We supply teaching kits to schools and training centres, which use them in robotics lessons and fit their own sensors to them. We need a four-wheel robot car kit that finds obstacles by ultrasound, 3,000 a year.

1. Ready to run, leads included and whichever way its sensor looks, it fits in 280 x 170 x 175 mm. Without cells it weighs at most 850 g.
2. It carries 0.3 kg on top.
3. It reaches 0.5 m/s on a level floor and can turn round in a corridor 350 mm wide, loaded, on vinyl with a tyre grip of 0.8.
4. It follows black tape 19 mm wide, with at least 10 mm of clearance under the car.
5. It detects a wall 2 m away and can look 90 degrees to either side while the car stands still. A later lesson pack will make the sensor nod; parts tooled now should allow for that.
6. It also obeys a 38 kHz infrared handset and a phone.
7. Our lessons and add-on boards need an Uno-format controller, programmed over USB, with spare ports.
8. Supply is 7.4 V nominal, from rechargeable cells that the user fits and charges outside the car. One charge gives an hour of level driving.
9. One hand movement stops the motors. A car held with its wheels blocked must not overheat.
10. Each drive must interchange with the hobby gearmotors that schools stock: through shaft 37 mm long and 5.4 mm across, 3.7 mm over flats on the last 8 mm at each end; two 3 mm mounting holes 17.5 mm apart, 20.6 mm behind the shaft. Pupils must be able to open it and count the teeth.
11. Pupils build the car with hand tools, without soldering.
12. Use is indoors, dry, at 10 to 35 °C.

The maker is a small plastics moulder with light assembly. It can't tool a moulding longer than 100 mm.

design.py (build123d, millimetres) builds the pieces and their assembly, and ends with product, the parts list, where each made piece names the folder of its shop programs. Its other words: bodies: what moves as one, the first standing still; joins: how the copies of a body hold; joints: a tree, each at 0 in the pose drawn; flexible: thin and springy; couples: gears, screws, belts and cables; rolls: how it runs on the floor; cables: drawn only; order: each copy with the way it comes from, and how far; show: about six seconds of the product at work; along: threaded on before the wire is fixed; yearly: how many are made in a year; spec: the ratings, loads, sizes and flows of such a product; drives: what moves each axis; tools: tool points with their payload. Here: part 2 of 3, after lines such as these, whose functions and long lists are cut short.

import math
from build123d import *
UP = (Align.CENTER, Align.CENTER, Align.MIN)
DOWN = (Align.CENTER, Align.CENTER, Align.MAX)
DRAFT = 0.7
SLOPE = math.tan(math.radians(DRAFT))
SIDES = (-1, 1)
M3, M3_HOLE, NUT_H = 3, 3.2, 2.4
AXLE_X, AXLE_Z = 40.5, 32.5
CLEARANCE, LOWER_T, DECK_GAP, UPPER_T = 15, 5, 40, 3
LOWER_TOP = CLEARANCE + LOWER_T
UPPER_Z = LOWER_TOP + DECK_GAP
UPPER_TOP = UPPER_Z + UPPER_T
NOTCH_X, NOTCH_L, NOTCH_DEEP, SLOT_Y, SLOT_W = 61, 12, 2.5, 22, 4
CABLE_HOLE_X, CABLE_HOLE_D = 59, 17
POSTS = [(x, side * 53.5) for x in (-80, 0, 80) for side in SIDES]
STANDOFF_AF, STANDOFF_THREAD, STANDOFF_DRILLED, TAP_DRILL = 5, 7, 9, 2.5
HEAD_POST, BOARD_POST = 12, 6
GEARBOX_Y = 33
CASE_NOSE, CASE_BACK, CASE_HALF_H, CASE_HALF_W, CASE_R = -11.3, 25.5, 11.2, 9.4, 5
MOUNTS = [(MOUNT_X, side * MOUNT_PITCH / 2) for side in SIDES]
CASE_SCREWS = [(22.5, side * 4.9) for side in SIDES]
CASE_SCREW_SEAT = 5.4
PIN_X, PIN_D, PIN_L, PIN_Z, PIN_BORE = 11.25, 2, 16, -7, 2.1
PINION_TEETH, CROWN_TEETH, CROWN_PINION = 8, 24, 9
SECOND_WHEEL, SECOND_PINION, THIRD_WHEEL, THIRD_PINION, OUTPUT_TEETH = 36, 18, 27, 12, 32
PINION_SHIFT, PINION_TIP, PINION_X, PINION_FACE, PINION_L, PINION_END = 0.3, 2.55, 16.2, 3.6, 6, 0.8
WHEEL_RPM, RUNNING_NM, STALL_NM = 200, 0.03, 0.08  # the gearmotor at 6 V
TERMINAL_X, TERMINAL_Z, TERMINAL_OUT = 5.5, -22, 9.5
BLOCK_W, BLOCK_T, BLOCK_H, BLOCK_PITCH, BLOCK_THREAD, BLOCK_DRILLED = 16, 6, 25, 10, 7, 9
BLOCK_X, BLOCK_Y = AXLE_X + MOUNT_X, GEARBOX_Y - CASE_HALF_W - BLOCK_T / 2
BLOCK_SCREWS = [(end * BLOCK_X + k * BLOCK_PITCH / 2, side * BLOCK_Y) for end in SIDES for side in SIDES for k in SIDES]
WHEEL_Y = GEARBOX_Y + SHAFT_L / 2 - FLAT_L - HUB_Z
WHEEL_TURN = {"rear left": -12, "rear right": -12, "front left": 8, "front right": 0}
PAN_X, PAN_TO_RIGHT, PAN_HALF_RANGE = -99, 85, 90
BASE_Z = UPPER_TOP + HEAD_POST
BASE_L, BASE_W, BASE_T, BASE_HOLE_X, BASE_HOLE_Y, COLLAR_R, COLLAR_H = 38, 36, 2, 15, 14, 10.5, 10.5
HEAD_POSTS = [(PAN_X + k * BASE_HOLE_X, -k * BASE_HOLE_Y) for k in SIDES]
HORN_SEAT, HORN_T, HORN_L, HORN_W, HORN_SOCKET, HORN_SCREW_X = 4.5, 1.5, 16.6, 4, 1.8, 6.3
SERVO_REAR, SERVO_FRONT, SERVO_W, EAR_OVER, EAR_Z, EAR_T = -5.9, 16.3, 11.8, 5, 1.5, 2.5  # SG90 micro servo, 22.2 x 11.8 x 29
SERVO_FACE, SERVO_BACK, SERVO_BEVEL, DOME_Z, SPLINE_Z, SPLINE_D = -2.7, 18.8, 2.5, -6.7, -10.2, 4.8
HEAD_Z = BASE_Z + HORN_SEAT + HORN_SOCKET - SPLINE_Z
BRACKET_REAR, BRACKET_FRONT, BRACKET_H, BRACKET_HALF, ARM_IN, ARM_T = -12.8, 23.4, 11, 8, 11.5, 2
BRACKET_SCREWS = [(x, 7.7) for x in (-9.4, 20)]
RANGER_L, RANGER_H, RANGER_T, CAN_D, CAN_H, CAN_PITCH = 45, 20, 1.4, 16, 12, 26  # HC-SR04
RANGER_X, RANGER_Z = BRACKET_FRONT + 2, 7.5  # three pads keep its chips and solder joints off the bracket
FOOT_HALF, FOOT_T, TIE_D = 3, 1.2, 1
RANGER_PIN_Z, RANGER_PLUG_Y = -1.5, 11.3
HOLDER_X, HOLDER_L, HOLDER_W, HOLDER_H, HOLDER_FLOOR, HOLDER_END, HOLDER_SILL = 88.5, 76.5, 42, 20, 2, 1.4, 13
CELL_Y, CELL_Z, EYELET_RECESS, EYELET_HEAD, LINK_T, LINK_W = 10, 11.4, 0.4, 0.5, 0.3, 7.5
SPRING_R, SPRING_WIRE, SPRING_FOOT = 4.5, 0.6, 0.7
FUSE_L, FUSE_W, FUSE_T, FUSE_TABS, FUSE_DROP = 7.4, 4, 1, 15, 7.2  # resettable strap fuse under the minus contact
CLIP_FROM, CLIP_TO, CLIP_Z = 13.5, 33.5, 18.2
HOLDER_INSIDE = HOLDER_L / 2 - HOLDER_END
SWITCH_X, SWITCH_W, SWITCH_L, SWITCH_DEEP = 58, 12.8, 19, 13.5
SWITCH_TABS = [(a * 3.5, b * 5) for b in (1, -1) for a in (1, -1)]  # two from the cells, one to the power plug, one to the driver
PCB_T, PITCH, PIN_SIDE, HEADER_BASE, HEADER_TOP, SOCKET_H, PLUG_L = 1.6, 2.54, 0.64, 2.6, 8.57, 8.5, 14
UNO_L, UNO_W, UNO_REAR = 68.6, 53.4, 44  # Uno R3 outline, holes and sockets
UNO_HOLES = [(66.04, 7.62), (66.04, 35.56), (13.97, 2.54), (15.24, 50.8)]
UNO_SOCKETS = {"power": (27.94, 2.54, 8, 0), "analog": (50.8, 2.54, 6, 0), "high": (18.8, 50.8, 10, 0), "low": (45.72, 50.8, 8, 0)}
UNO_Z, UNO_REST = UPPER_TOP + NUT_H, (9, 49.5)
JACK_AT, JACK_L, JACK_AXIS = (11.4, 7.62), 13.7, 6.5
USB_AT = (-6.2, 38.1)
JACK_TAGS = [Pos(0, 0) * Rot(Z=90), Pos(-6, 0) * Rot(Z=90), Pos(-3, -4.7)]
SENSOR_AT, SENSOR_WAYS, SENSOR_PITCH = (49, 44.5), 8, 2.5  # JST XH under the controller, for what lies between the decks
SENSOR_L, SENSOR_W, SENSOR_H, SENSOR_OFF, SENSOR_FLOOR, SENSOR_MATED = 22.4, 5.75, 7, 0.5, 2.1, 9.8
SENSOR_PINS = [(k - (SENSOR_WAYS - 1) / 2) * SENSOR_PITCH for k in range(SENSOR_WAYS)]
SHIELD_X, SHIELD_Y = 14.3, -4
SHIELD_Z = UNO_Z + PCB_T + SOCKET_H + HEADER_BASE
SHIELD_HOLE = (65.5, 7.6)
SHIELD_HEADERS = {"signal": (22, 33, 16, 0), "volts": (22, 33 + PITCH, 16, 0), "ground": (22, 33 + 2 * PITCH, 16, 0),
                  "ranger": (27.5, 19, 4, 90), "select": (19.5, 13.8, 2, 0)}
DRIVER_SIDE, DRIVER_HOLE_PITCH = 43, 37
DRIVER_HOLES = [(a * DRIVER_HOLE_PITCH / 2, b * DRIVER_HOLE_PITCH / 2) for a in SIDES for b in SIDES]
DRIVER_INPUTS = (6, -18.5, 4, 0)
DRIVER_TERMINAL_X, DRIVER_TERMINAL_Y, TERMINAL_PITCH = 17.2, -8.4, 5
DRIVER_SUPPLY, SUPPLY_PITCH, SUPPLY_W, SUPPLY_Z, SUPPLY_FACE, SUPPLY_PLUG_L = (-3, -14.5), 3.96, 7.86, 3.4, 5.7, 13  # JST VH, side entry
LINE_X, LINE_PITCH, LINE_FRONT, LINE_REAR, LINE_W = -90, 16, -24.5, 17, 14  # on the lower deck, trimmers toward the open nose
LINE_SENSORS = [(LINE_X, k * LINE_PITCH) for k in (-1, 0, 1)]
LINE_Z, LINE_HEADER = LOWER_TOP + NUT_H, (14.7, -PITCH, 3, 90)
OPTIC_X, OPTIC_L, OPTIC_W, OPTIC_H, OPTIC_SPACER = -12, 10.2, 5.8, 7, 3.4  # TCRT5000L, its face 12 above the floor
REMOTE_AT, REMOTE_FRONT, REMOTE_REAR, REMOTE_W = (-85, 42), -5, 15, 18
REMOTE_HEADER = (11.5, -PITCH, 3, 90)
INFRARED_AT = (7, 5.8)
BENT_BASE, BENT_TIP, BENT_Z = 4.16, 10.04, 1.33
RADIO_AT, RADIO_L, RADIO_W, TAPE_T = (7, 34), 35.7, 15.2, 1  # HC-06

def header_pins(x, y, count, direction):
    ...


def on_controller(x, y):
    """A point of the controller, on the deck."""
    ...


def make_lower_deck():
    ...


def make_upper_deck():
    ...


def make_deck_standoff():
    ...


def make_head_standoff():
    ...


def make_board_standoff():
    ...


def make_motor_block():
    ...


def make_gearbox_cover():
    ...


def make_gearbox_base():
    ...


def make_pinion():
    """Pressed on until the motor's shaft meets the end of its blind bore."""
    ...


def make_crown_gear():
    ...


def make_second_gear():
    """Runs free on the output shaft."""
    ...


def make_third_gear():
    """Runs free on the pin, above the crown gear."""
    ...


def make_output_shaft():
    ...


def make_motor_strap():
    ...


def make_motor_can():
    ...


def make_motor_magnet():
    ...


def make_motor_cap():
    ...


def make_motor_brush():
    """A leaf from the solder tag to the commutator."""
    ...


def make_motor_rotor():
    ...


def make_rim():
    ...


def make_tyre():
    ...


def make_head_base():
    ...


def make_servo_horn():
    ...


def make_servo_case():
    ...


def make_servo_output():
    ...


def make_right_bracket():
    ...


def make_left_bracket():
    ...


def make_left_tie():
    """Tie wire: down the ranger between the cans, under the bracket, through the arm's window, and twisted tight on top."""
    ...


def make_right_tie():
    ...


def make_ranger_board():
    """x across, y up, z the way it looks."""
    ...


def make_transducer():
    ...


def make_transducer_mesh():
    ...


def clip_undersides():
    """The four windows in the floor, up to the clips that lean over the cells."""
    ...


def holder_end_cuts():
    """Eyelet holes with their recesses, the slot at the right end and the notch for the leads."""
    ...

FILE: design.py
def make_battery_holder():
    half, lean = HOLDER_W / 2, HOLDER_SILL * SLOPE
    with BuildPart() as holder:
        # floor and side walls, which curve in over the cells
        with BuildSketch(Plane.YZ):
            with BuildLine():
                Polyline((0, 0), (half - lean, 0), (half, HOLDER_SILL))
                ThreePointArc((half, HOLDER_SILL), (half - 0.7, 16.2), (half - 2.3, 18.9))
                Polyline((half - 2.3, 18.9), (half - 3.2, 18.9), (half - 3.2, 18), (half - 1.5, HOLDER_SILL), (half - 1.5 - lean, HOLDER_FLOOR), (0, HOLDER_FLOOR))
                mirror(about=Plane.YZ)
            make_face()
        extrude(amount=HOLDER_L / 2 - 0.7, both=True)
        with BuildSketch(Plane.XZ):
            for low, high in ((-CLIP_FROM, CLIP_FROM), (CLIP_TO, HOLDER_L), (-HOLDER_L, -CLIP_TO)):
                Polygon((low, HOLDER_SILL), (high, HOLDER_SILL), (high + 0.6, 17), (high + 2, 19), (low - 2, 19), (low - 0.6, 17), align=None)
        extrude(amount=HOLDER_W, both=True, mode=Mode.SUBTRACT)
        add(clip_undersides(), mode=Mode.SUBTRACT)
        # end walls
        with BuildPart() as ends:
            with BuildSketch(Plane.YZ) as wall:
                edge = [(half - lean, 0), (half, HOLDER_SILL), (half - 0.1, HOLDER_H)]
                Polygon(*edge, *[(-y, z) for y, z in edge[::-1]], align=None)
                fillet(wall.vertices().group_by(Axis.Y)[-1], 3.5)
            extrude(amount=HOLDER_L / 2, both=True)
            fillet([edge for k in (0, -1) for edge in ends.edges().group_by(Axis.X)[k] if edge.center().Z > 1], 0.6)
            with BuildSketch(Plane.XZ):
                foot = HOLDER_INSIDE - (CELL_Z - LINK_W / 2) * SLOPE
                Polygon((-foot, 0), (foot, 0), (foot + HOLDER_H * SLOPE, HOLDER_H), (-foot - HOLDER_H * SLOPE, HOLDER_H), align=None)
            extrude(amount=HOLDER_W, both=True, mode=Mode.SUBTRACT)
        # scooped divider, notched at both ends for link and leads
        with BuildPart():
            with BuildSketch(Plane.XY.offset(HOLDER_FLOOR)):
                Rectangle(2 * HOLDER_INSIDE - 4, 1.4)
            extrude(amount=15.5, taper=DRAFT)
            with BuildSketch(Plane.XZ):
                with Locations((0, HOLDER_SILL - 0.5)):
                    RectangleRounded(60, 30, 8, align=(Align.CENTER, Align.MIN))
            extrude(amount=2, both=True, mode=Mode.SUBTRACT)
        add(holder_end_cuts(), mode=Mode.SUBTRACT)
        with Locations(*[(0, side * CELL_Y, HOLDER_FLOOR) for side in SIDES]):
            CounterSinkHole(1.35, 2.8, counter_sink_angle=90)  # ISO 10642 M2.5
    return holder.part


def make_cell_link():
    with BuildPart() as link:
        with BuildSketch():
            SlotCenterToCenter(2 * CELL_Y, LINK_W)
            with GridLocations(2 * CELL_Y, 0, 2, 1):
                Circle(M3_HOLE / 2, mode=Mode.SUBTRACT)
        extrude(amount=LINK_T)
    return link.part


def make_solder_tag():
    with BuildPart() as tag:
        with BuildSketch():
            Circle(LINK_W / 2)
            Rectangle(10.5, 2.5, align=(Align.MIN, Align.CENTER))
            Circle(M3_HOLE / 2, mode=Mode.SUBTRACT)
        extrude(amount=LINK_T)
    return tag.part


def eyelet(extra):
    """As clinched: the head inside, six petals outside. It grips the wall, the link or tag, and extra."""
    grip = HOLDER_END - EYELET_RECESS + LINK_T + extra
    with BuildPart() as rivet:
        Cylinder(2.3, EYELET_HEAD, align=UP)
        Cylinder(1.5, grip, align=DOWN)
        with BuildSketch(Plane.XY.offset(-grip)):
            Circle(2.8)
            with PolarLocations(2.7, 6):
                Rectangle(2, 0.6, mode=Mode.SUBTRACT)
        extrude(amount=-0.7)
        Hole(1)
    return rivet.part


def make_eyelet():
    return eyelet(0)


def make_spring_eyelet():
    return eyelet(SPRING_FOOT)


def make_contact_spring():
    """Four turns that close to 2.3 high. The first runs in to an eye, which lies under the eyelet's head."""
    eye_r, half_turns, pitch = (M3_HOLE + SPRING_FOOT) / 2, 8, 2.6
    coil = Edge.make_helix(pitch, half_turns * pitch / 2, SPRING_R, center=(0, 0, SPRING_FOOT / 2), angle=-9.5)
    with BuildPart() as spring:
        with BuildSketch(Plane(coil @ 0, z_dir=coil % 0)):
            Circle(SPRING_WIRE / 2)
        sweep(path=Wire([coil.trim(k / half_turns, (k + 1) / half_turns) for k in range(half_turns)]), is_frenet=True)
        with BuildSketch():
            for radius in (SPRING_R, eye_r):
                Circle(radius + SPRING_FOOT / 2)
                Circle(radius - SPRING_FOOT / 2, mode=Mode.SUBTRACT)
            SlotArc(Edge.make_three_point_arc((-eye_r, 0), (0, 2.9), (SPRING_R, 0)), SPRING_WIRE - 0.1)
        extrude(amount=SPRING_FOOT)
    return spring.part


def make_fuse():
    """One tab is soldered to the minus tag, the other takes the black wire."""
    with BuildPart() as fuse:
        Box(FUSE_L, FUSE_W, FUSE_T, align=UP)
        Box(FUSE_TABS, 2.4, 0.15, align=UP)
    return fuse.part


def make_battery_switch():
    """Two-pole rocker; z = 0 is the underside of its bezel."""
    with BuildPart() as switch:
        Box(SWITCH_W, SWITCH_L, SWITCH_DEEP, align=DOWN)
        Box(15, 21, 2, align=UP)
        with BuildSketch(Plane.YZ):  # the rocker
            Polygon((-8, 1), (8, 1), (8, 2.5), (0, 3), (-8, 6), align=None)
        extrude(amount=5, both=True)
        with Locations(*[(x, y, -SWITCH_DEEP) for x, y in SWITCH_TABS]):
            Box(0.8, 4.8, 7, align=DOWN)
    return switch.part


def make_switch_clip():
    """A thin sprung tongue at the switch's end, which snaps under the deck."""
    end = SWITCH_L / 2
    with BuildPart() as clip:
        with BuildSketch(Plane.YZ):
            Polygon((end, -UPPER_T), (end + 0.45, -UPPER_T), (end + 0.1, -8), (end, -8), align=None)
        extrude(amount=4, both=True)
    return clip.part


def make_power_plug():
    """DC plug 5.5 x 2.1; z = 0 is its shoulder."""
    with BuildPart() as plug:
        Cylinder(2.75, 9.5, align=DOWN)
        Cylinder(1.05, 9.5, align=DOWN, mode=Mode.SUBTRACT)
        with BuildSketch():
            Rectangle(9, 9)
        extrude(amount=16, taper=1.5)
        chamfer([e for e in plug.edges() if abs(e.center().Z - 8) < 1], 1.8)
        Cone(3, 2.3, 28, align=UP)
        for k in range(5):  # ribs of the bend guard
            with Locations((0, 0, 17.2 + 2.2 * k)):
                Cylinder(3.7 - 0.2 * k, 1.2, align=UP)
    return plug.part


# ---------------------------------------------------------------- boards

def pin_header(x, y, count, direction):
    """An upright 2.54 mm header on z = 0."""
    with BuildPart() as header:
        with Locations(*header_pins(x, y, count, direction)):
            Box(PITCH, PITCH, HEADER_BASE, align=UP)
            Box(PIN_SIDE, PIN_SIDE, HEADER_TOP, align=UP)
    return header.part


def bent_header(x, y, count, direction):
    """A right-angle header on z = 0, its pins toward +x."""
    with BuildPart() as header:
        with Locations(*[(px + BENT_BASE, py) for px, py in header_pins(x, y, count, direction)]):
            Box(PITCH, PITCH, HEADER_BASE, align=(Align.MAX, Align.CENTER, Align.MIN))
            with Locations((0, 0, BENT_Z)):
                Box(BENT_TIP - BENT_BASE, PIN_SIDE, PIN_SIDE, align=(Align.MIN, Align.CENTER, Align.CENTER))
    return header.part


def uno_outline(left, rear):
    step = UNO_L - PITCH
    return [(left, rear), (step, rear), (step, 2.5), (UNO_L, 5), (UNO_L, 38), (step, 40.5), (step, UNO_W - 1.5), (step - 1.5, UNO_W), (left, UNO_W)]


def box_outline(x0, x1, width):
    return [(x0, -width / 2), (x1, -width / 2), (x1, width / 2), (x0, width / 2)]


BOARDS = {  # outline and mounting holes
    "controller": (uno_outline(0, 0), UNO_HOLES),
    "shield": (uno_outline(SHIELD_X, SHIELD_Y), [SHIELD_HOLE]),
    "driver": (box_outline(-DRIVER_SIDE / 2, DRIVER_SIDE / 2, DRIVER_SIDE), DRIVER_HOLES),
    "line": (box_outline(LINE_FRONT, LINE_REAR, LINE_W), [(0, 0)]),
    "remote": (box_outline(REMOTE_FRONT, REMOTE_REAR, REMOTE_W), [(0, 0)]),
}


def circuit_board(name, above=(), below=()):
    """A bare board with the headers that other pieces plug on to."""
    outline, holes = BOARDS[name]
    with BuildPart() as board:
        with BuildSketch():
            Polygon(*outline, align=None)
            with Locations(*holes):
                Circle(M3_HOLE / 2, mode=Mode.SUBTRACT)
        extrude(amount=PCB_T)
        for header in above:
            add(Pos(Z=PCB_T) * header)
        for header in below:
            add(mirror(header, Plane.XY, mode=Mode.PRIVATE))
    return board.part


def make_controller():
    with BuildPart() as board:
        add(circuit_board("controller"))
        with BuildSketch():
            with Locations(*[Pos(*JACK_AT) * tag for tag in JACK_TAGS]):
                SlotOverall(3, 1)
            with Locations(*[(SENSOR_AT[0] + x, SENSOR_AT[1]) for x in SENSOR_PINS]):
                Circle(0.475)
        extrude(amount=PCB_T, mode=Mode.SUBTRACT)
    return board.part


def make_shield():
    return circuit_board("shield", [pin_header(*h) for h in SHIELD_HEADERS.values()], [pin_header(*h) for h in UNO_SOCKETS.values()])


def make_motor_driver():
    with BuildPart() as board:
        add(circuit_board("driver", [pin_header(*DRIVER_INPUTS)]))
        with Locations(*[(DRIVER_SUPPLY[0] + k * SUPPLY_PITCH, DRIVER_SUPPLY[1]) for k in (0, 1)]):
            Hole(0.85)
    return board.part


def make_line_sensor():
    with BuildPart() as board:
        add(circuit_board("line", [pin_header(*LINE_HEADER)]))
        with Locations(*[(OPTIC_X, side * 1.9) for side in SIDES]):  # for the sensor's two clips
            Hole(1.25)
    return board.part


def make_reflex_sensor():
    with BuildPart() as sensor:
        Box(OPTIC_L - 1, OPTIC_W - 0.6, OPTIC_SPACER, align=DOWN)
        with Locations((0, 0, -OPTIC_SPACER)):
            Box(OPTIC_L, OPTIC_W, OPTIC_H - 1.8, align=DOWN)
            Box(1, OPTIC_W, OPTIC_H, align=DOWN)
            with GridLocations(4.6, 0, 2, 1):
                Cylinder(1.5, OPTIC_H - 0.2, align=DOWN)
        fillet(sensor.edges().filter_by(GeomType.CIRCLE).group_by(Axis.Z)[0], 1.2)
    return sensor.part


def make_remote_receiver():
    return circuit_board("remote", [bent_header(*REMOTE_HEADER)])


def make_infrared_sensor():
    with BuildPart() as sensor:
        Box(5, 6, 7, align=UP)
        with Locations((-2.5, 0)):
            Cylinder(2, 7, align=UP)
    return sensor.part


def contact_strip(ways, height, open_top):
    """A row of 2.54 mm female contacts along +x: a socket, open at the top, or a plug, open below."""
    with BuildPart() as strip:
        with Locations(((ways - 1) * PITCH / 2, 0)):
            Box(ways * PITCH - 0.1, PITCH - 0.1, height, align=UP)
        for x, y in header_pins(0, 0, ways, 0):
            with Locations((x, y, height if open_top else 0)):
                Box(PIN_SIDE - 0.03, PIN_SIDE - 0.03, 13, mode=Mode.SUBTRACT)
            if height > SOCKET_H:
                with Locations((x, y, height)):
                    Box(1.7, 1.7, 3, align=DOWN, mode=Mode.SUBTRACT)
    return strip.part


def make_socket_6():
    return contact_strip(6, SOCKET_H, True)


def make_socket_8():
    return contact_strip(8, SOCKET_H, True)


def make_socket_10():
    return contact_strip(10, SOCKET_H, True)


def make_plug_1():
    """The housing of a single jumper, with a funnel for the pin and the window of its contact's latch."""
    side = PITCH - 0.1
    with BuildPart() as plug:
        add(contact_strip(1, PLUG_L, False))
        chamfer(plug.faces().sort_by(Axis.Z)[0].inner_wires()[0].edges(), 0.5)
        chamfer([edge for edge in plug.edges().filter_by(Axis.Z) if edge.length > PLUG_L - 1], 0.25)
        with Locations((0, -side / 2, 7.5)):
            Box(1.3, 0.6, 3, align=UP, mode=Mode.SUBTRACT)
    return plug.part


def make_plug_3():
    return contact_strip(3, PLUG_L, False)


def make_plug_4():
    return contact_strip(4, PLUG_L, False)


def make_jumper_cap():
    return contact_strip(2, 7.5, False)


def make_power_jack():
    with BuildPart() as jack:
        with BuildSketch(Plane.YZ.offset(-JACK_L)):
            Rectangle(9, JACK_AXIS, align=(Align.CENTER, Align.MIN))
            with Locations((0, JACK_AXIS)):
                Circle(4.4)
        extrude(amount=JACK_L + 0.5)
        with Locations((-JACK_L, 0)):
            Box(3.5, 9, 11, align=(Align.MIN, Align.CENTER, Align.MIN))
        with Locations(Plane.YZ.offset(-JACK_L) * Pos(0, JACK_AXIS)):
            Cylinder(2.75, 10, align=UP, mode=Mode.SUBTRACT)
            Cylinder(1, 10, align=UP)
        with Locations(*JACK_TAGS):
            Box(2.2, 0.6, 6)
    return jack.part


def make_usb_socket():
    """USB type B; it opens toward -x, past the board's edge."""
    from_mouth = (Align.MIN, Align.CENTER, Align.CENTER)
    with BuildPart() as socket:
        with Locations((0, 0, 5.5)):
            Box(16.3, 12, 11, align=from_mouth)
            Box(9, 8.5, 7.8, align=from_mouth, mode=Mode.SUBTRACT)
            Box(9, 5.7, 3.2, align=from_mouth)
    return socket.part


def make_supply_socket():
    """Origin between its pins; it opens toward -y, under the wall that keys the plug."""
    with BuildPart() as socket:
        with Locations((0, -SUPPLY_FACE)):
            Box(SUPPLY_W, 3.2, 8, align=(Align.CENTER, Align.MIN, Align.MIN))
            with Locations((0, 0, 2 * SUPPLY_Z)):
                Box(5.7, 6.2, 1.2, align=(Align.CENTER, Align.MAX, Align.MIN))
        with GridLocations(SUPPLY_PITCH, 0, 2, 1):
            Box(1.14, 1.14, SUPPLY_Z + 0.57, align=UP)
            Box(1.14, 1.14, PCB_T + 1.5, align=DOWN)
            with Locations((0, 0, SUPPLY_Z)):
                Box(1.14, 13.4, 1.14, align=(Align.CENTER, Align.MAX, Align.CENTER))
    return socket.part


def make_supply_plug():
    """Origin on its front face. The contacts pass the deck's slot before they are snapped in."""
    from_face = (Align.CENTER, Align.MAX, Align.CENTER)
    with BuildPart() as plug:
        Box(SUPPLY_W, SUPPLY_PLUG_L, 2 * SUPPLY_Z - 0.4, align=from_face)
        with Locations(*[(side * (SUPPLY_W / 2 - 0.45), 0, SUPPLY_Z + 0.4) for side in SIDES]):  # keys
            Box(0.9, SUPPLY_PLUG_L, 1.2, align=from_face)
        with Locations((0, 3 - SUPPLY_PLUG_L, SUPPLY_Z + 1.3)):  # thumb grip
            Box(4, 3, 3, align=from_face)
        with GridLocations(SUPPLY_PITCH, 0, 2, 1):
            Box(1.11, 8.2, 1.11, align=from_face, mode=Mode.SUBTRACT)
            with Locations((0, 3 - SUPPLY_PLUG_L)):
                Box(2.8, 3, 3.6, align=from_face, mode=Mode.SUBTRACT)
    return plug.part


def make_sensor_socket():
    """Origin between its pins. Two slots in one wall key the plug."""
    with BuildPart() as socket:
        with Locations((0, SENSOR_OFF)):
            Box(SENSOR_L, SENSOR_W, SENSOR_H, align=UP)
        with Locations((0, SENSOR_OFF, SENSOR_FLOOR)):
            Box(SENSOR_L - 1.5, SENSOR_W - 1.5, SENSOR_H, align=UP, mode=Mode.SUBTRACT)
        with Locations(*[(SENSOR_PINS[k], SENSOR_OFF - SENSOR_W / 2, SENSOR_FLOOR) for k in (0, -1)]):
            Box(1.5, 2, SENSOR_H, align=UP, mode=Mode.SUBTRACT)
        with Locations(*[(x, 0, -PCB_T - 1.5) for x in SENSOR_PINS]):
            Box(PIN_SIDE, PIN_SIDE, PCB_T + 1.5 + SENSOR_H - 0.5, align=UP)
    return socket.part


def make_sensor_plug():
    """Origin on its front face."""
    length = SENSOR_MATED - SENSOR_FLOOR
    with BuildPart() as plug:
        with Locations((0, SENSOR_OFF)):
            Box(SENSOR_L - 1.8, SENSOR_W - 1.8, length, align=UP)
        chamfer(plug.edges().group_by(Axis.Z)[0], 0.5)
        with Locations((0, SENSOR_OFF, length)):  # finger grip
            Box(SENSOR_L, SENSOR_W - 1.8, 1, align=DOWN)
        with Locations(*[(SENSOR_PINS[k], SENSOR_OFF - SENSOR_W / 2 + 0.7, 1) for k in (0, -1)]):  # keys
            Box(0.9, 1.4, length - 1, align=UP)
        with Locations(*[(x, 0) for x in SENSOR_PINS]):
            Box(PIN_SIDE - 0.03, PIN_SIDE - 0.03, 5, align=UP, mode=Mode.SUBTRACT)
            with Locations((0, 0, length)):
                Box(1.7, 2, 2, align=DOWN, mode=Mode.SUBTRACT)
    return plug.part


def make_bluetooth_module():
    with BuildPart() as module:
        Box(RADIO_L, RADIO_W, PCB_T, align=(Align.MAX, Align.CENTER, Align.MIN))
        with Locations((-8, 0, PCB_T)):
            Box(27, 13, 1.8, align=(Align.MAX, Align.CENTER, Align.MIN))
        add(Pos(Z=PCB_T) * bent_header(-BENT_BASE, -1.5 * PITCH, 4, 90))
    return module.part


def make_foam_tape():
    with BuildPart() as tape:
        Box(20, 12, TAPE_T, align=UP)
    return tape.part


# ---------------------------------------------------------------- screws and nuts

def pan_screw(d, length, head_d, head_h, pointed=False):
    with BuildPart() as screw:
        with BuildSketch(Plane.XZ):
            with BuildLine():
                tip = [(0.1 * d, -length), (d / 2, 0.8 * d - length)] if pointed else [(0.38 * d, -length), (d / 2, 0.12 * d - length)]
                Polyline((0.28 * head_d, head_h), (0, head_h), (0, -length), *tip, (d / 2, 0), (head_d / 2, 0), (head_d / 2, 0.45 * head_h))
                RadiusArc((head_d / 2, 0.45 * head_h), (0.28 * head_d, head_h), -0.7 * head_h)
            make_face()
        revolve(axis=Axis.Z)
        with Locations(Pos(Z=head_h), Pos(Z=head_h) * Rot(Z=90)):
            Box(0.52 * head_d, 0.13 * head_d, 0.6 * head_h, align=DOWN, mode=Mode.SUBTRACT)
    return screw.part


def make_m3_screw(length):
    return pan_screw(M3, length, 5.6, 2.4)


def make_tapping_screw(d, length):
    return pan_screw(d, length, 1.9 * d, 0.83 * d, pointed=True)


def make_holder_screw():
    with BuildPart() as screw:
        Cylinder(1.25, 8, align=DOWN)
        Cone(1.25, 2.8, 1.55, align=DOWN)
        with BuildSketch():
            RegularPolygon(0.75, 6, major_radius=False)
        extrude(amount=-1.1, mode=Mode.SUBTRACT)
    return screw.part


def make_nut(d, across, height):
    with BuildPart() as nut:
        with BuildSketch():
            RegularPolygon(across / 2, 6, major_radius=False)
            Circle(d / 2, mode=Mode.SUBTRACT)
        extrude(amount=height)
    return nut.part


def make_lock_nut():
    with BuildPart() as nut:
        add(make_nut(M3, 5.5, NUT_H))
        with Locations((0, 0, NUT_H)):
            Cone(2.6, 2.2, 1.6, align=UP)
        Hole(M3 / 2)
    return nut.part


def make_board_rest():
    """A rubber foot under the controller's USB corner"""
    with BuildPart() as rest:
        Cone(2.5, 3, NUT_H, align=DOWN)
    return rest.part


def make_gear_pin():
    with BuildPart() as pin:
        Cylinder(PIN_D / 2, PIN_L, align=UP)
        chamfer(pin.edges().filter_by(GeomType.CIRCLE), 0.2)
    return pin.part


# ---------------------------------------------------------------- where everything stands

FLIP = Rot(X=180)
CORNERS = {"rear left": (1, -1), "rear right": (1, 1), "front left": (-1, -1), "front right": (-1, 1)}
GEARBOXES = [Plane((end * AXLE_X, side * GEARBOX_Y, AXLE_Z), x_dir=(end, 0, 0), z_dir=(0, side, 0)).location for end, side in CORNERS.values()]
MOTOR = Plane((CASE_BACK, 0, 0), x_dir=(0, 1, 0), z_dir=(-1, 0, 0)).location
MOTORS = [box * MOTOR for box in GEARBOXES]
STAGES = {"third gear": -OUTPUT_TEETH / THIRD_PINION, "second gear": -THIRD_WHEEL / SECOND_PINION,
          "crown gear": -SECOND_WHEEL / CROWN_PINION, "rotor": CROWN_TEETH / PINION_TEETH}
BASE = Pos(PAN_X, 0, BASE_Z)
HORN = BASE * Pos(Z=HORN_SEAT)
HEAD = Pos(PAN_X, 0, HEAD_Z) * Rot(Z=180 - PAN_TO_RIGHT)
BRACKET = HEAD * Plane.XZ.location
RANGER = HEAD * Pos(RANGER_X, 0, RANGER_Z) * Plane.YZ.location
CONTROLLER = Pos(*on_controller(0, 0), UNO_Z) * Rot(Z=90)
SHIELD = Pos(Z=SHIELD_Z - UNO_Z) * CONTROLLER
JACK = CONTROLLER * Pos(*JACK_AT, PCB_T)
SENSOR_SOCKET = CONTROLLER * Pos(*SENSOR_AT) * Rot(Y=180)
SENSOR_PLUG = SENSOR_SOCKET * Pos(Z=SENSOR_FLOOR)
POWER_PLUG = JACK * Pos(-JACK_L, 0, JACK_AXIS) * Rot(Y=-90)
DRIVER = Pos(Z=LOWER_TOP + BOARD_POST) * Rot(Z=90)
SUPPLY_SOCKET = DRIVER * Pos(DRIVER_SUPPLY[0] + SUPPLY_PITCH / 2, DRIVER_SUPPLY[1], PCB_T)
SUPPLY_PLUG = SUPPLY_SOCKET * Pos(0, -SUPPLY_FACE, SUPPLY_Z)
LINES = [Pos(x, y, LINE_Z) for x, y in LINE_SENSORS]
REMOTE = Pos(*REMOTE_AT, UNO_Z) * Rot(Z=-90)
RADIO = Pos(*RADIO_AT, LOWER_TOP + TAPE_T)
HOLDER = Pos(HOLDER_X, 0, UPPER_TOP) * Rot(Z=90)
SWITCH = Pos(SWITCH_X, 0, UPPER_TOP)
DRIVER_COLUMNS, SERVO_COLUMN, REMOTE_COLUMN = (4, 5, 6, 9), 10, 13  # D11, D10, D9 and D6; D5; D2


def train(stages, centre=0):
    """In each gearbox, the member that is so many stages behind the wheel, in mesh."""
    ratio = math.prod(list(STAGES.values())[:stages])
    turns = [ratio * WHEEL_TURN[corner] for corner in CORNERS]
    if stages == len(STAGES):
        return [motor * Rot(Z=-turn) for motor, turn in zip(MOTORS, turns)]
    return [box * Pos(X=centre) * Rot(Z=turn) for box, turn in zip(GEARBOXES, turns)]


def contact(end, side):
    """A contact's place on the inside of the holder's end wall; z points at the cell."""
    return HOLDER * Plane((end * HOLDER_INSIDE, side * CELL_Y, CELL_Z), x_dir=(0, 1, 0), z_dir=(-end, 0, 0)).location


def on_header(board, x, y, count, direction):
    return board * Pos(x, y, PCB_T + HEADER_BASE) * Rot(Z=direction)


def on_bent_header(board, x, y, count, direction):
    return board * Pos(x + BENT_BASE, y, PCB_T + BENT_Z) * Plane.YZ.location


def on_column(column):
    """A plug across the shield's three rows: signal, 5 V and ground."""
    return on_header(SHIELD, *header_pins(*SHIELD_HEADERS["signal"])[column], 3, 90)


def singles(first, count):
    """A plug of its own on each pin of a row."""
    return [first * Pos(X=k * PITCH) for k in range(count)]


def over(points, z, turn=Rot()):
    return [Pos(x, y, z) * turn for x, y in points]


FUSE = contact(-1, 1) * Pos(0, -FUSE_DROP, LINK_T)
UNO_BOLTS = [on_controller(*p) for p in UNO_HOLES[:3]]  # the third only locates the board: the jack leaves no room for a nut
HOLDER_BOLTS = [(HOLDER_X + side * CELL_Y, 0) for side in SIDES]
USES = {  # the copies of a piece that serves in several places
    "Screw M3x8": {"deck": over(POSTS, UPPER_TOP), "head": over(HEAD_POSTS, UPPER_Z, FLIP), "controller": over(UNO_BOLTS[2:], UPPER_Z, FLIP)},
    "Screw M3x10": {"deck": over(POSTS, CLEARANCE, FLIP), "block": over(BLOCK_SCREWS, CLEARANCE, FLIP),
                    "controller": over(UNO_BOLTS[:2], UPPER_Z, FLIP), "remote": over([REMOTE_AT], UPPER_Z, FLIP)},
    "Nut M3": {"under controller": over(UNO_BOLTS, UPPER_TOP), "on controller": over(UNO_BOLTS[:2], UNO_Z + PCB_T, Rot(Z=30)),
               "under remote": over([REMOTE_AT], UPPER_TOP), "on remote": over([REMOTE_AT], UNO_Z + PCB_T),
               "under line": over(LINE_SENSORS, LOWER_TOP), "on line": over(LINE_SENSORS, LINE_Z + PCB_T),
               "driver": over(DRIVER_HOLES, LOWER_TOP + BOARD_POST + PCB_T)},
    "Plug 1-way": {"ranger out": singles(on_header(SHIELD, *SHIELD_HEADERS["ranger"]), 4), "driver out": [on_column(column) for column in DRIVER_COLUMNS],
                   "remote out": singles(on_column(REMOTE_COLUMN), 3), "remote": singles(on_bent_header(REMOTE, *REMOTE_HEADER), 3),
                   "ranger": singles(RANGER * Pos(-1.5 * PITCH, RANGER_PLUG_Y, RANGER_PIN_Z) * Rot(X=-90), 4)},
    "Plug 3-way": {"servo": [on_column(SERVO_COLUMN)], "line": [on_header(board, *LINE_HEADER) for board in LINES]},
    "Plug 4-way": {"driver": [on_header(DRIVER, *DRIVER_INPUTS)], "radio": [on_bent_header(RADIO, -BENT_BASE, -1.5 * PITCH, 4, 90)]},
}


def placed(piece, shape):
    return [place * shape for places in USES[piece].values() for place in places]


def each(places, shape):
    return [place * shape for place in places]


def socket(name):
    return CONTROLLER * Pos(*UNO_SOCKETS[name][:2], PCB_T)


if __name__ == "__main__":
    wheels = [axle * Pos(Z=WHEEL_Y - GEARBOX_Y) for axle in train(0)]
    blocks = [Pos(end * BLOCK_X, side * BLOCK_Y, LOWER_TOP) for end, side in CORNERS.values()]
    cans = [RANGER * Pos(side * CAN_PITCH / 2, 0, RANGER_T) for side in SIDES]
    assembly = Compound(children=[
        Pos(Z=CLEARANCE) * make_lower_deck(),  # Lower deck-1
        Pos(Z=UPPER_Z) * make_upper_deck(),  # Upper deck-1
        *each(over(POSTS, LOWER_TOP), make_deck_standoff()),  # Deck standoff
        *each(over(HEAD_POSTS, UPPER_TOP), make_head_standoff()),  # Head standoff
        *each(over(DRIVER_HOLES, LOWER_TOP), make_board_standoff()),  # Board standoff
        *each(blocks, make_motor_block()),  # Motor block
        *each(GEARBOXES, make_gearbox_base()),  # Gearbox base
        *each(GEARBOXES, make_gearbox_cover()),  # Gearbox cover
        *each(GEARBOXES, make_motor_strap()),  # Motor strap
        *each([box * Pos(PIN_X, 0, PIN_Z) for box in GEARBOXES], make_gear_pin()),  # Gear pin
        *each(train(0), make_output_shaft()),  # Output shaft
        *each(train(1, PIN_X), make_third_gear()),  # Third gear
        *each(train(2), make_second_gear()),  # Second gear
        *each(train(3, PIN_X), make_crown_gear()),  # Crown gear
        *each([rotor * Pos(Z=CASE_BACK - PINION_X) * FLIP for rotor in train(4)], make_pinion()),  # Pinion
        *each(train(4), make_motor_rotor()),  # Motor rotor
        *each(MOTORS, make_motor_can()),  # Motor can
        *each(MOTORS, make_motor_cap()),  # Motor cap
        *each([motor * Rot(Z=turn) for motor in MOTORS for turn in (0, 180)], make_motor_magnet()),  # Motor magnet
        *each([motor * Pos(Z=TERMINAL_Z) * Rot(Y=turn) for motor in MOTORS for turn in (0, 180)], make_motor_brush()),  # Motor brush
        *each(wheels, make_rim()),  # Rim
        *each(wheels, make_tyre()),  # Tyre
        BASE * make_head_base(),  # Head base-1
        HORN * make_servo_horn(),  # Servo horn-1
        Pos(PAN_X, 0, HEAD_Z) * make_servo_output(),  # Servo output-1
        HEAD * make_servo_case(),  # Servo case-1
        BRACKET * make_right_bracket(),  # Right bracket-1
        BRACKET * make_left_bracket(),  # Left bracket-1
        HEAD * make_left_tie(),  # Left tie-1
        HEAD * make_right_tie(),  # Right tie-1
        RANGER * make_ranger_board(),  # Ranger board-1
        *each(cans, make_transducer()),  # Transducer
        *each([can * Pos(Z=CAN_H - 1) for can in cans], make_transducer_mesh()),  # Transducer mesh
        HOLDER * make_battery_holder(),  # Battery holder-1
        contact(1, 0) * make_cell_link(),  # Cell link-1
        *each([contact(-1, side) * Rot(Z=-45) for side in SIDES], make_solder_tag()),  # Solder tag
        FUSE * make_fuse(),  # Fuse-1
        SWITCH * make_battery_switch(),  # Battery switch-1
        *each([SWITCH * Rot(Z=turn) for turn in (0, 180)], make_switch_clip()),  # Switch clip
        *each([contact(end, end) * Pos(Z=LINK_T) for end in SIDES], make_eyelet()),  # Eyelet
        *each([contact(end, -end) * Pos(Z=LINK_T + SPRING_FOOT) for end in SIDES], make_spring_eyelet()),  # Spring eyelet
        *each([contact(end, -end) * Pos(Z=LINK_T) for end in SIDES], make_contact_spring()),  # Contact spring
        POWER_PLUG * make_power_plug(),  # Power plug-1
        CONTROLLER * make_controller(),  # Controller-1
        CONTROLLER * Pos(*UNO_REST) * make_board_rest(),  # Board rest-1
        JACK * make_power_jack(),  # Power jack-1
        CONTROLLER * Pos(*USB_AT, PCB_T) * make_usb_socket(),  # USB socket-1
        socket("analog") * make_socket_6(),  # Socket 6-way-1
        *each([socket("power"), socket("low")], make_socket_8()),  # Socket 8-way
        socket("high") * make_socket_10(),  # Socket 10-way-1
        SENSOR_SOCKET * make_sensor_socket(),  # Sensor socket-1
        SENSOR_PLUG * make_sensor_plug(),  # Sensor plug-1
        SHIELD * make_shield(),  # Shield-1
        on_header(SHIELD, *SHIELD_HEADERS["select"]) * make_jumper_cap(),  # Jumper cap-1
        DRIVER * make_motor_driver(),  # Motor driver-1
        SUPPLY_SOCKET * make_supply_socket(),  # Supply socket-1
        SUPPLY_PLUG * make_supply_plug(),  # Supply plug-1
        *each(LINES, make_line_sensor()),  # Line sensor
        *each([board * Pos(X=OPTIC_X) for board in LINES], make_reflex_sensor()),  # Reflex sensor
        REMOTE * make_remote_receiver(),  # Remote receiver-1
        REMOTE * Pos(*INFRARED_AT, PCB_T) * make_infrared_sensor(),  # Infrared sensor-1
        RADIO * Pos(-RADIO_L / 2, 0, -TAPE_T) * make_foam_tape(),  # Foam tape-1
        RADIO * make_bluetooth_module(),  # Bluetooth module-1
        *placed("Plug 1-way", make_plug_1()),  # Plug 1-way
        *placed("Plug 3-way", make_plug_3()),  # Plug 3-way
        *placed("Plug 4-way", make_plug_4()),  # Plug 4-way
        *each(over(HEAD_POSTS, BASE_Z + BASE_T), make_m3_screw(6)),  # Screw M3x6
        *placed("Screw M3x8", make_m3_screw(8)),  # Screw M3x8
        *placed("Screw M3x10", make_m3_screw(10)),  # Screw M3x10
        *each(over(LINE_SENSORS, CLEARANCE, FLIP), make_m3_screw(12)),  # Screw M3x12
        *each(over(DRIVER_HOLES, CLEARANCE, FLIP), make_m3_screw(16)),  # Screw M3x16
        *each([box * Pos(x, y, CASE_HALF_W) for box in GEARBOXES for x, y in MOUNTS], make_m3_screw(30)),  # Screw M3x30
        *each([box * Pos(x, y, -CASE_HALF_W - BLOCK_T) * FLIP for box in GEARBOXES for x, y in MOUNTS], make_lock_nut()),  # Lock nut
        *placed("Nut M3", make_nut(M3, 5.5, NUT_H)),  # Nut M3
        *each(over(HOLDER_BOLTS, UPPER_TOP + HOLDER_FLOOR), make_holder_screw()),  # Holder screw
        *each(over(HOLDER_BOLTS, UPPER_Z, FLIP), make_nut(2.5, 5, 2)),  # Holder nut
        *each([box * Pos(x, y, CASE_SCREW_SEAT) for box in GEARBOXES for x, y in CASE_SCREWS], make_tapping_screw(1.7, 10)),  # Case screw
        *each([HORN * Pos(side * HORN_SCREW_X, 0, HORN_T) for side in SIDES], make_tapping_screw(1.7, 5)),  # Small screw
        HORN * FLIP * make_tapping_screw(2, 6),  # Horn screw-1

        *each([BRACKET * Pos(x, y, -BRACKET_HALF) * FLIP for x, y in BRACKET_SCREWS], make_tapping_screw(2.2, 13)),  # Bracket screw
    ])


# ---------------------------------------------------------------- wiring

def point(place, x=0.0, y=0.0, z=0.0):
    return tuple((place * Pos(x, y, z)).position)


def way(place, x, y, z):
    return [round(v, 4) for v in Vector(point(place, x, y, z)) - place.position]


def wire(colour, d, points, bodies=()):
    """A wire through points; bodies names those that carry its last points."""
    spots = [Vector(p) for p in points]
    carriers = ["chassis"] * (len(spots) - len(bodies)) + list(bodies)
    beside = lambda k, step: spots[k + step] if 0 <= k + step < len(spots) and carriers[k + step] == carriers[k] else spots[k]
    headings = [(beside(k, 1) - beside(k, -1)).normalized() for k in range(len(spots))]
    return {"d": d, "finish": f"{colour} plastic", "through": [[body, list(p), list(h)] for body, p, h in zip(carriers, spots, headings)]}


def out_of(piece, use, pin, copy=0):
    """A wire's first two points, as it leaves a jumper plug."""
    return [point(USES[piece][use][copy], pin * PITCH, 0, PLUG_L + out) for out in (-1, 4)]


def ribbon(colours, starts, route, ends, across, d=1.3, bodies=()):
    """Wires side by side along one route."""
    offsets = [Vector(across).normalized() * d * (k - (len(colours) - 1) / 2) for k in range(len(colours))]
    return [wire(colour, d, [*start, *[Vector(p) + shift for p in route], *end[::-1]], bodies) for colour, start, end, shift in zip(colours, starts, ends, offsets)]


def pins(piece, use, count):
    return [out_of(piece, use, k) for k in range(count)]


def jumpers(use):
    return [out_of("Plug 1-way", use, 0, copy) for copy in range(len(USES["Plug 1-way"][use]))]


def motor_leads():
    leads = []
    for motor, (end, side) in zip(MOTORS, CORNERS.values()):
        for colour, pole in (("red", 1), ("black", -1)):
            lift = pole * end * side
            tag = [point(motor, pole * TERMINAL_X, TERMINAL_OUT + out, TERMINAL_Z) for out in (-0.3, 4)]
            route = [(end * 84, side * 11, 34 + 3 * lift), (end * 74, side * 8, 33 + lift), (end * 58, side * 8, 34 + lift), (end * 44, side * 15, 42 + lift), (end * 28, side * 23, 46 + lift), (8 + end * 7, side * 31, 38 + lift)]
            terminal = [point(DRIVER, side * (DRIVER_TERMINAL_X + out), DRIVER_TERMINAL_Y + pole * TERMINAL_PITCH / 2, 5) for out in (9, 3.5)]
            leads.append(wire(colour, 1.4, [*tag, *route, *terminal]))
    return leads


def battery_leads():
    plug = [[point(POWER_PLUG, x, y, z) for z in (27.5, 32)] for y in (0.8, -0.8) for x in (0.8, -0.8)]
    starts = [point(HOLDER, -HOLDER_INSIDE + 1, -3, 4.3), point(FUSE, 1 - FUSE_TABS / 2, 0, 0.7)]  # the plus tag, and the fuse
    tags = [[start, point(HOLDER, -HOLDER_INSIDE, side * 1.2, 3.6), point(HOLDER, -HOLDER_L / 2 - 4, side * 1.2, 3.8)] for start, side in zip(starts, SIDES)]
    to_slot = [(44, -70, 69.5), (53, -58, 67.5), (58, -42, 69), (60, -27, 70), (NOTCH_X, -SLOT_Y - 0.3, 62)]
    feed, link, plug_tab, driver_tab = [point(SWITCH, x, y, -SWITCH_DEEP - 4) for x, y in SWITCH_TABS]
    poles = [[point(SUPPLY_PLUG, side * SUPPLY_PITCH / 2, -SUPPLY_PLUG_L - out) for out in (-2, 4)] for side in (1, -1)]
    below_slot = [[*poles[1], (45, -4, 34.5), (49.5, -8, 41), (51.5, -13, 47), (58.5, -19, 53)], [plug_tab, (61.5, -11, 46.5), (61.8, -18, 53)]]
    return [wire("red", 1.6, [*tags[0], (85.5, -45.5, 72), (76, -46, 71.5), (68, -44, 70), (62.5, -36, 70), (64, -27, 69), (NOTCH_X + 3.5, -SLOT_Y - 0.3, 62),
                              (66, -19, 53), (69, -8, 48), (67.5, 4, 45.5), feed]),
            wire("red", 1.6, [feed, (SWITCH_X, 8, 44.5), link]),
            wire("red", 1.6, [driver_tab, (50, -3.5, 44), (45, 0.5, 36.5), *poles[0][::-1]]),
            wire("black", 1.6, [*tags[1], (88, -54, 66.5), (89, -66, 49), (74, -78, 40), (50, -81, 39), (37, -79, 56), *plug[1][::-1]]),
            *ribbon(["black", "red"], plug[2:], to_slot, below_slot, (1, 1, 0.5), 1.6)]


def signal_leads():
    servo = [[point(HEAD, SERVO_REAR - out, k * 1.1, SERVO_BACK - 3.4 - drop) for out, drop in ((0, 0), (5, 0.5), (10.5, 5.5), (11.5, 14.6))] for k in (-1, 0, 1)]
    radio = [out_of("Plug 4-way", "radio", k) for k in (3, 2, 1)]  # the module's pins are RXD, TXD, GND, VCC
    line = lambda pin, copy: out_of("Plug 3-way", "line", pin, copy)
    sensor = [[point(SENSOR_SOCKET, -x, 0, SENSOR_MATED + out) for out in (-1, 3)] for x in SENSOR_PINS]
    # the ranger stands pins up, so its row reads GND, ECHO, TRIG, VCC
    leads = ribbon(["black", "grey", "white", "#6b4a35"], jumpers("ranger out"),
                   [(5, -4, 109), (-8, -2, 113), (-28, 0, 112.5), (-54, 0, 114), (-70, 0, 127), (-78, 1, 145), (-86, 3, 152), (-93, 6, 153)],
                   jumpers("ranger")[::-1], (0.5, 1, 0), bodies=["head"] * 2)
    leads += ribbon(["#f07a22", "#e8401c", "#6b4a35"], pins("Plug 3-way", "servo", 3),
                    [(-4, 12, 103), (-18, 9, 100), (-37, 6, 104), (-56, 5, 112), (-70, 4, 115), (-60, 4, 117), (-40, 4, 112), (-39, 3, 106), (-58, 3, 106), (-67, 3, 101), (-72, 2, 91)],
                    servo, (0, 1, 0), 1.1, ["head"] * 4)
    leads += ribbon(["white", "#8a7a6a", "black"], jumpers("remote out"),
                    [(6, 30, 104), (6, 42, 95), (5, 58, 78), (-8, 68, 61), (-18, 57, 68), (-31, 35, 77), (-56, 20, 78), (-73, 5, 71)], jumpers("remote"), (1, 0, 0.3))
    # the driver's four jumpers drop through the round hole
    to_hole = [(-8, 2, 106), (-32, -1, 109), (-60, -2, 109), (-77, -3, 101), (-77, -3, 86), (-68, -2, 72), (-CABLE_HOLE_X, 0, UPPER_Z + 1)]
    leads += ribbon(["#2f9a72", "#2456c4", "#6b3f9c", "grey"], jumpers("driver out"), [*to_hole, (-51, -2, 54), (-30, -6, 52), (-4, -5, 53), (11, 3, 55)],
                    pins("Plug 4-way", "driver", 4), (0, 1, 0), 1.3)
    # line sensors: a signal to each, and 5 V and ground looped from plug to plug
    leads += ribbon(["#2f9a72", "#2456c4", "#6b3f9c", "grey", "black"], sensor[:5], [(-4, 13, 47), (-14, 14, 45), (-36, 13, 48), (-54, 11, 51), (-66, 5, 52)],
                    [line(0, 0), line(0, 1), line(0, 2), line(1, 2), line(2, 2)], (0, 1, 0), 1.1)
    for k in (0, 1):
        for colour, pin in (("grey", 1), ("black", 2)):
            crest = (Vector(line(pin, k)[1]) + Vector(line(pin, k + 1)[1])) / 2 + Vector(-2 * pin, 0, 4)
            leads.append(wire(colour, 1.1, [*line(pin, k), crest, *line(pin, k + 1)[::-1]]))
    return leads + ribbon(["#2456c4", "#6b3f9c", "grey"], sensor[5:], [(4, 27, 47), (18, 38, 43), (27, 38, 31)], radio, (0, 1, 0), 1.1)


# ---------------------------------------------------------------- the product

def named(piece, count, first=1):
    return [f"{piece}-{k}" for k in range(first, first + count)]


def used(piece, use):
    counts = [len(places) for places in USES[piece].values()]
    index = list(USES[piece]).index(use)
    return named(piece, counts[index], sum(counts[:index]) + 1)


def put(copies, side=None, travel=30):
    step = {"put": [copies] if isinstance(copies, str) else copies}
    return {**step, "from": side, "travel": travel} if side else step


ABOVE, BELOW = [0, 0, 1], [0, 0, -1]
bodies = {"chassis": []}
joints, couples, drives, joins, built_aside, wheels_on = [], [], [], [], [], []
for n, (corner, box) in enumerate(zip(CORNERS, GEARBOXES), 1):
    out, inward, back, forth = way(box, 0, 0, 1), way(box, 0, 0, -1), way(box, 1, 0, 0), way(box, -1, 0, 0)
    wheel = f"{corner} wheel"
    bodies[wheel] = [f"Output shaft-{n}", f"Rim-{n}", f"Tyre-{n}"]
    joints.append({"name": wheel, "type": "hinge", "on": "chassis", "moves": wheel, "at": point(box), "axis": out})
    members = [([f"Third gear-{n}"], PIN_X, out), ([f"Second gear-{n}"], 0, out), ([f"Crown gear-{n}"], PIN_X, out), ([f"Pinion-{n}", f"Motor rotor-{n}"], CASE_BACK, back)]
    ahead = wheel
    for (stage, ratio), (copies, x, axis) in zip(STAGES.items(), members):
        name = f"{corner} {stage}"
        bodies[name] = copies
        joints.append({"name": name, "type": "hinge", "on": "chassis", "moves": name, "at": point(box, x), "axis": axis})
        couples.append({"follows": name, "drive": ahead, "ratio": ratio, "between": [copies[0], bodies[ahead][0]]})
        ahead = name
    drives.append({"joint": wheel, "by": [f"Motor can-{n}", f"Motor rotor-{n}"], "rated": RUNNING_NM, "peak": STALL_NM, "speed": WHEEL_RPM * 6, "brake": False})
    joins += [[f"Gear pin-{n}", f"Gearbox base-{n}", "press"],  # a light fit: the cover shuts the pin in
              [f"Pinion-{n}", f"Motor rotor-{n}", "press"], [f"Rim-{n}", f"Output shaft-{n}", "press"],
              *[[f"Motor strap-{n}", f"Gearbox {half}-{n}", "snap"] for half in ("base", "cover")],
              [f"Tyre-{n}", f"Rim-{n}", "press"]]  # the tyre is stretched over a flange and grips the bed; two keys carry the torque
    pair = lambda piece: named(piece, 2, 2 * n - 1)
    built_aside += [
        {"group": f"motor {n}", "steps": [put([f"Motor can-{n}", f"Motor cap-{n}", f"Motor rotor-{n}", *pair("Motor magnet"), *pair("Motor brush")]), put(f"Pinion-{n}", forth, 12)]},
        {"group": f"gearmotor {n}", "steps": [
            put(f"Gearbox base-{n}"), put(f"Gear pin-{n}", out), put(f"Crown gear-{n}", out), put(f"Second gear-{n}", out), put(f"@motor {n}", out),
            put(f"Third gear-{n}", out), put(f"Output shaft-{n}", out, 40), put(f"Gearbox cover-{n}", out), put(pair("Case screw"), out),
            put(f"Motor strap-{n}", back), put(f"Motor block-{n}", inward), put(pair("Screw M3x30"), out, 40), put(pair("Lock nut"), inward)]},
        {"group": f"wheel {n}", "steps": [put(f"Rim-{n}"), put(f"Tyre-{n}", inward)]}]
    wheels_on.append(put(f"@wheel {n}", out))

AHEAD, TO_LEFT = way(HEAD, 1, 0, 0), way(HEAD, 0, 1, 0)
RANGER_PARTS = ["Ranger board-1", *named("Transducer", 2), *named("Transducer mesh", 2)]
SOCKETS = ["Socket 6-way-1", *named("Socket 8-way", 2), "Socket 10-way-1"]
SHIELD_PLUGS = [*[plug for use in ("ranger out", "driver out", "remote out") for plug in used("Plug 1-way", use)], *used("Plug 3-way", "servo"), "Jumper cap-1"]
RANGER_PLUGS, REMOTE_PLUGS, DRIVER_PLUGS = used("Plug 1-way", "ranger"), used("Plug 1-way", "remote"), used("Plug 4-way", "driver")
TIES = ["Left tie-1", "Right tie-1"]
bodies["head"] = ["Servo case-1", "Right bracket-1", "Left bracket-1", *named("Bracket screw", 2), *RANGER_PARTS, *TIES, *RANGER_PLUGS]
joints.append({"name": "pan", "type": "hinge", "on": "chassis", "moves": "head", "at": point(HEAD), "axis": ABOVE, "range": [PAN_TO_RIGHT - PAN_HALF_RANGE, PAN_TO_RIGHT + PAN_HALF_RANGE]})
drives.append({"joint": "pan", "by": ["Servo case-1", "Servo output-1"], "rated": 0.06, "peak": 0.18, "speed": 500, "brake": False})
# Plugs, sockets and jumpers hold by sprung contacts and come off by hand
joins += [*[[part, "Controller-1", "solder"] for part in (*SOCKETS, "Power jack-1", "USB socket-1", "Sensor socket-1")], *[["Shield-1", strip, "press"] for strip in SOCKETS],
          ["Supply socket-1", "Motor driver-1", "solder"], ["Infrared sensor-1", "Remote receiver-1", "solder"], *[[clip, "Upper deck-1", "snap"] for clip in named("Switch clip", 2)],
          *[[optic, board, "solder"] for optic, board in zip(named("Reflex sensor", 3), named("Line sensor", 3))],
          *[[plug, "Shield-1", "press"] for plug in SHIELD_PLUGS], *[[plug, "Motor driver-1", "press"] for plug in DRIVER_PLUGS],
          ["Power plug-1", "Power jack-1", "press"], ["Supply plug-1", "Supply socket-1", "press"], ["Sensor plug-1", "Sensor socket-1", "press"],
          *[[plug, "Ranger board-1", "press"] for plug in RANGER_PLUGS], *[[plug, "Remote receiver-1", "press"] for plug in REMOTE_PLUGS],
          *[[plug, board, "press"] for plug, board in zip([*used("Plug 3-way", "line"), *used("Plug 4-way", "radio")], [*named("Line sensor", 3), "Bluetooth module-1"])],
          ["Foam tape-1", "Lower deck-1", "glue"], ["Bluetooth module-1", "Foam tape-1", "glue"], ["Board rest-1", "Controller-1", "glue"],
          *[[tie, part, "tie"] for tie, half in zip(TIES, ("Left bracket-1", "Right bracket-1")) for part in (half, "Ranger board-1")],
          *[[rivet, "Battery holder-1", "stake"] for rivet in named("Eyelet", 2) + named("Spring eyelet", 2)],
          *[[rivet, spring, "stake"] for rivet, spring in zip(named("Spring eyelet", 2), named("Contact spring", 2))], ["Fuse-1", "Solder tag-2", "solder"]]
LEFT, RIGHT, REAR = [0, -1, 0], [0, 1, 0], [1, 0, 0]
built_aside += [
    {"group": "driver", "steps": [put("Motor driver-1"), put("Supply socket-1", ABOVE)]},
    {"group": "remote", "steps": [put("Remote receiver-1"), put("Infrared sensor-1", ABOVE)]},
    *[{"group": f"line sensor {n}", "steps": [put(f"Line sensor-{n}"), put(f"Reflex sensor-{n}", BELOW)]} for n in range(1, 4)],
    {"group": "radio", "steps": [put("Bluetooth module-1"), put("Foam tape-1", BELOW), put(used("Plug 4-way", "radio"), REAR, 10)]},
    {"group": "controller", "steps": [put("Controller-1"), put([*SOCKETS, "Power jack-1", "USB socket-1"], ABOVE), put(["Sensor socket-1", "Board rest-1"], BELOW)]},
    {"group": "holder", "steps": [put("Battery holder-1"), put(["Cell link-1", *named("Solder tag", 2)], ABOVE), put("Contact spring-1", RIGHT, 15), put("Contact spring-2", LEFT, 15),
                                  put(["Eyelet-1", "Spring eyelet-1"], RIGHT, 15), put(["Eyelet-2", "Spring eyelet-2"], LEFT, 15), put("Fuse-1", RIGHT, 12)]},
    {"group": "bracket", "steps": [put("Right bracket-1"), put(["Servo case-1", "Servo output-1"], TO_LEFT), put("Left bracket-1", TO_LEFT), put(named("Bracket screw", 2), TO_LEFT),
                                   put(RANGER_PARTS, AHEAD), *[{"put": [tie], "in_place": "tied"} for tie in TIES], *[put(plug, ABOVE) for plug in RANGER_PLUGS]]},
    {"group": "head", "steps": [put("Head base-1"), put("Servo horn-1", ABOVE), put(named("Small screw", 2), ABOVE), put(named("Head standoff", 2), BELOW),
                                put(named("Screw M3x6", 2), ABOVE), put("@bracket", ABOVE), put("Horn screw-1", BELOW)]},
    {"group": "upper deck", "steps": [
        put("Upper deck-1"), put([*used("Screw M3x10", "controller"), *used("Screw M3x8", "controller"), *used("Screw M3x10", "remote")], BELOW),
        put([*used("Nut M3", "under controller"), *used("Nut M3", "under remote")], ABOVE), put("@controller", ABOVE), put("@remote", ABOVE),
        put([*used("Nut M3", "on controller"), *used("Nut M3", "on remote")], ABOVE), *[put(plug, LEFT, 10) for plug in REMOTE_PLUGS],
        put(["Battery switch-1", *named("Switch clip", 2)], ABOVE), put("@holder", ABOVE), put(named("Holder screw", 2), ABOVE), put(named("Holder nut", 2), BELOW), put("@head", ABOVE), put(used("Screw M3x8", "head"), BELOW)]}]
# The motors are wired to the driver's terminals while the lower deck is open. Every lead between the decks ends in a plug:
# the driver's four jumpers come up through the round hole to the shield, the sensor lead is plugged in under the controller before the wheels go on,
# and the battery lead is plugged into the driver from the rear.
order = [
    *built_aside, put("Lower deck-1"), put(named("Screw M3x12", 3), BELOW), put(used("Nut M3", "under line"), ABOVE), *[put(f"@line sensor {n}", ABOVE) for n in range(1, 4)],
    put(used("Nut M3", "on line"), ABOVE), put("@radio", ABOVE), *[put(f"@gearmotor {n}", ABOVE) for n in range(1, 5)], put(used("Screw M3x10", "block"), BELOW),
    put(named("Screw M3x16", 4), BELOW), put(named("Board standoff", 4), ABOVE), put("@driver", ABOVE), put(used("Nut M3", "driver"), ABOVE),
    put([*DRIVER_PLUGS, *used("Plug 3-way", "line")], ABOVE), put(named("Deck standoff", 6), ABOVE), put(used("Screw M3x10", "deck"), BELOW),
    put("@upper deck", ABOVE), put(used("Screw M3x8", "deck"), ABOVE), put("Supply plug-1", REAR, 100), put("Sensor plug-1", BELOW, 10),
    put("Shield-1", ABOVE), *[put(plug, ABOVE) for plug in SHIELD_PLUGS], put("Power plug-1", LEFT), *wheels_on]


def made(piece, material, finish, **more):
    return {piece: {"folder": piece.lower().replace(" ", "_"), "material": material, "finish": finish, **more}}


def unit(piece, name, material, finish, grams, **more):
    return {piece: {"bought": name, "material": material, "finish": finish, "grams": grams, **more}}


def tapped(start, end):
    return {"male": False, "d": M3, "pitch": 0.5, "from": start, "to": end}


def bought_standoff(piece, length, grams):
    spans = [(0, length)] if length < 2 * STANDOFF_DRILLED else [(0, STANDOFF_THREAD), (length, length - STANDOFF_THREAD)]
    return unit(piece, f"hexagon brass standoff M3 x {length}, female at both ends", "brass C360", "brass", grams, threads=[tapped([0, 0, a], [0, 0, b]) for a, b in spans])


MOTOR_NAME, SERVO_NAME, RANGER_NAME = "brushed DC motor, size 130, 6 V, 9600 rpm, 1.2 A stalled, knurled shaft", "micro servo SG90, 5 V, 0.18 N m", "ultrasonic ranger module HC-SR04, 5 V, 40 kHz"
SWITCH_NAME = "two-pole rocker switch 21 x 15, 6 A, 4.8 mm tabs, snaps into a 3 mm panel"
YELLOW, BLUE, WHITE, BLACK = "#e3cb1c plastic", "#1c4587 plastic", "white plastic", "black plastic"

product = {
    "name": "Four-wheel ultrasonic robot car",
    "yearly": 3000,
    "pieces": {
        **made("Lower deck", "acrylic", "clear"), **made("Upper deck", "acrylic", "#eab308 plastic"),
        **made("Motor block", "aluminium 6061-T6", "aluminium"),
        **made("Gearbox base", "ABS", YELLOW), **made("Gearbox cover", "ABS", YELLOW), **made("Motor strap", "PP", "clear", flexible=True),
        **made("Output shaft", "acetal (POM)", WHITE), **made("Third gear", "acetal (POM)", WHITE), **made("Second gear", "acetal (POM)", WHITE),
        **made("Crown gear", "acetal (POM)", WHITE), **made("Pinion", "acetal (POM)", WHITE),
        **made("Rim", "ABS", "#d8d51a plastic"), **made("Tyre", "rubber NR", "black rubber"),
        **made("Head base", "PA6", BLACK), **made("Right bracket", "PA6", BLACK), **made("Left bracket", "PA6", BLACK),
        **made("Battery holder", "PP", BLACK), **made("Cell link", "brass C260", "brass"),
        **made("Controller", "FR4", BLUE), **made("Shield", "FR4", BLUE), **made("Motor driver", "FR4", "#b3201b plastic"),
        **made("Line sensor", "FR4", BLUE), **made("Remote receiver", "FR4", BLACK),
        **bought_standoff("Deck standoff", DECK_GAP, 6.3), **bought_standoff("Head standoff", HEAD_POST, 1.6), **bought_standoff("Board standoff", BOARD_POST, 0.8),
        **unit("Motor can", MOTOR_NAME, "steel DC01", "zinc steel", 6), **unit("Motor rotor", MOTOR_NAME, "steel C45", "copper", 6),
        **unit("Motor magnet", MOTOR_NAME, "ferrite", "dark grey paint", 2), **unit("Motor cap", MOTOR_NAME, "PA6", BLACK, 0.9),
        **unit("Motor brush", MOTOR_NAME, "phosphor bronze", "copper", 0.06),
        **unit("Servo case", SERVO_NAME, "ABS", "#1d3fb5 plastic", 8.7), **unit("Servo output", SERVO_NAME, "acetal (POM)", WHITE, 0.3),
        **unit("Servo horn", "cross horn for a 20-tooth servo spline", "PA6", WHITE, 0.3),
        **unit("Ranger board", RANGER_NAME, "FR4", "#2f6fb0 paint", 4.3), **unit("Transducer", RANGER_NAME, "aluminium 1050-H14", "aluminium", 2),
        **unit("Transducer mesh", RANGER_NAME, "stainless steel 304", "dark grey paint", 0.1),
        **{tie: {"bought": f"covered tie wire {TIE_D} mm", "material": "steel DC01", "finish": BLACK, "grams": 0.2, "flexible": True} for tie in ("Left tie", "Right tie")},
        **unit("Reflex sensor", "reflective infrared sensor TCRT5000L on a spacer, range 15 mm", "PC", BLACK, 0.4),
        **unit("Bluetooth module", "Bluetooth serial module HC-06, 5 V", "FR4", BLUE, 3.5), **unit("Foam tape", "double-sided foam tape 20 x 12 x 1", "foam", WHITE, 0.1),
        **unit("Power jack", "DC jack 5.5 x 2.1 for boards, 2.5 A", "PBT-GF30", BLACK, 1.4), **unit("Power plug", "DC plug 5.5 x 2.1, 5 A", "PVC", BLACK, 4),
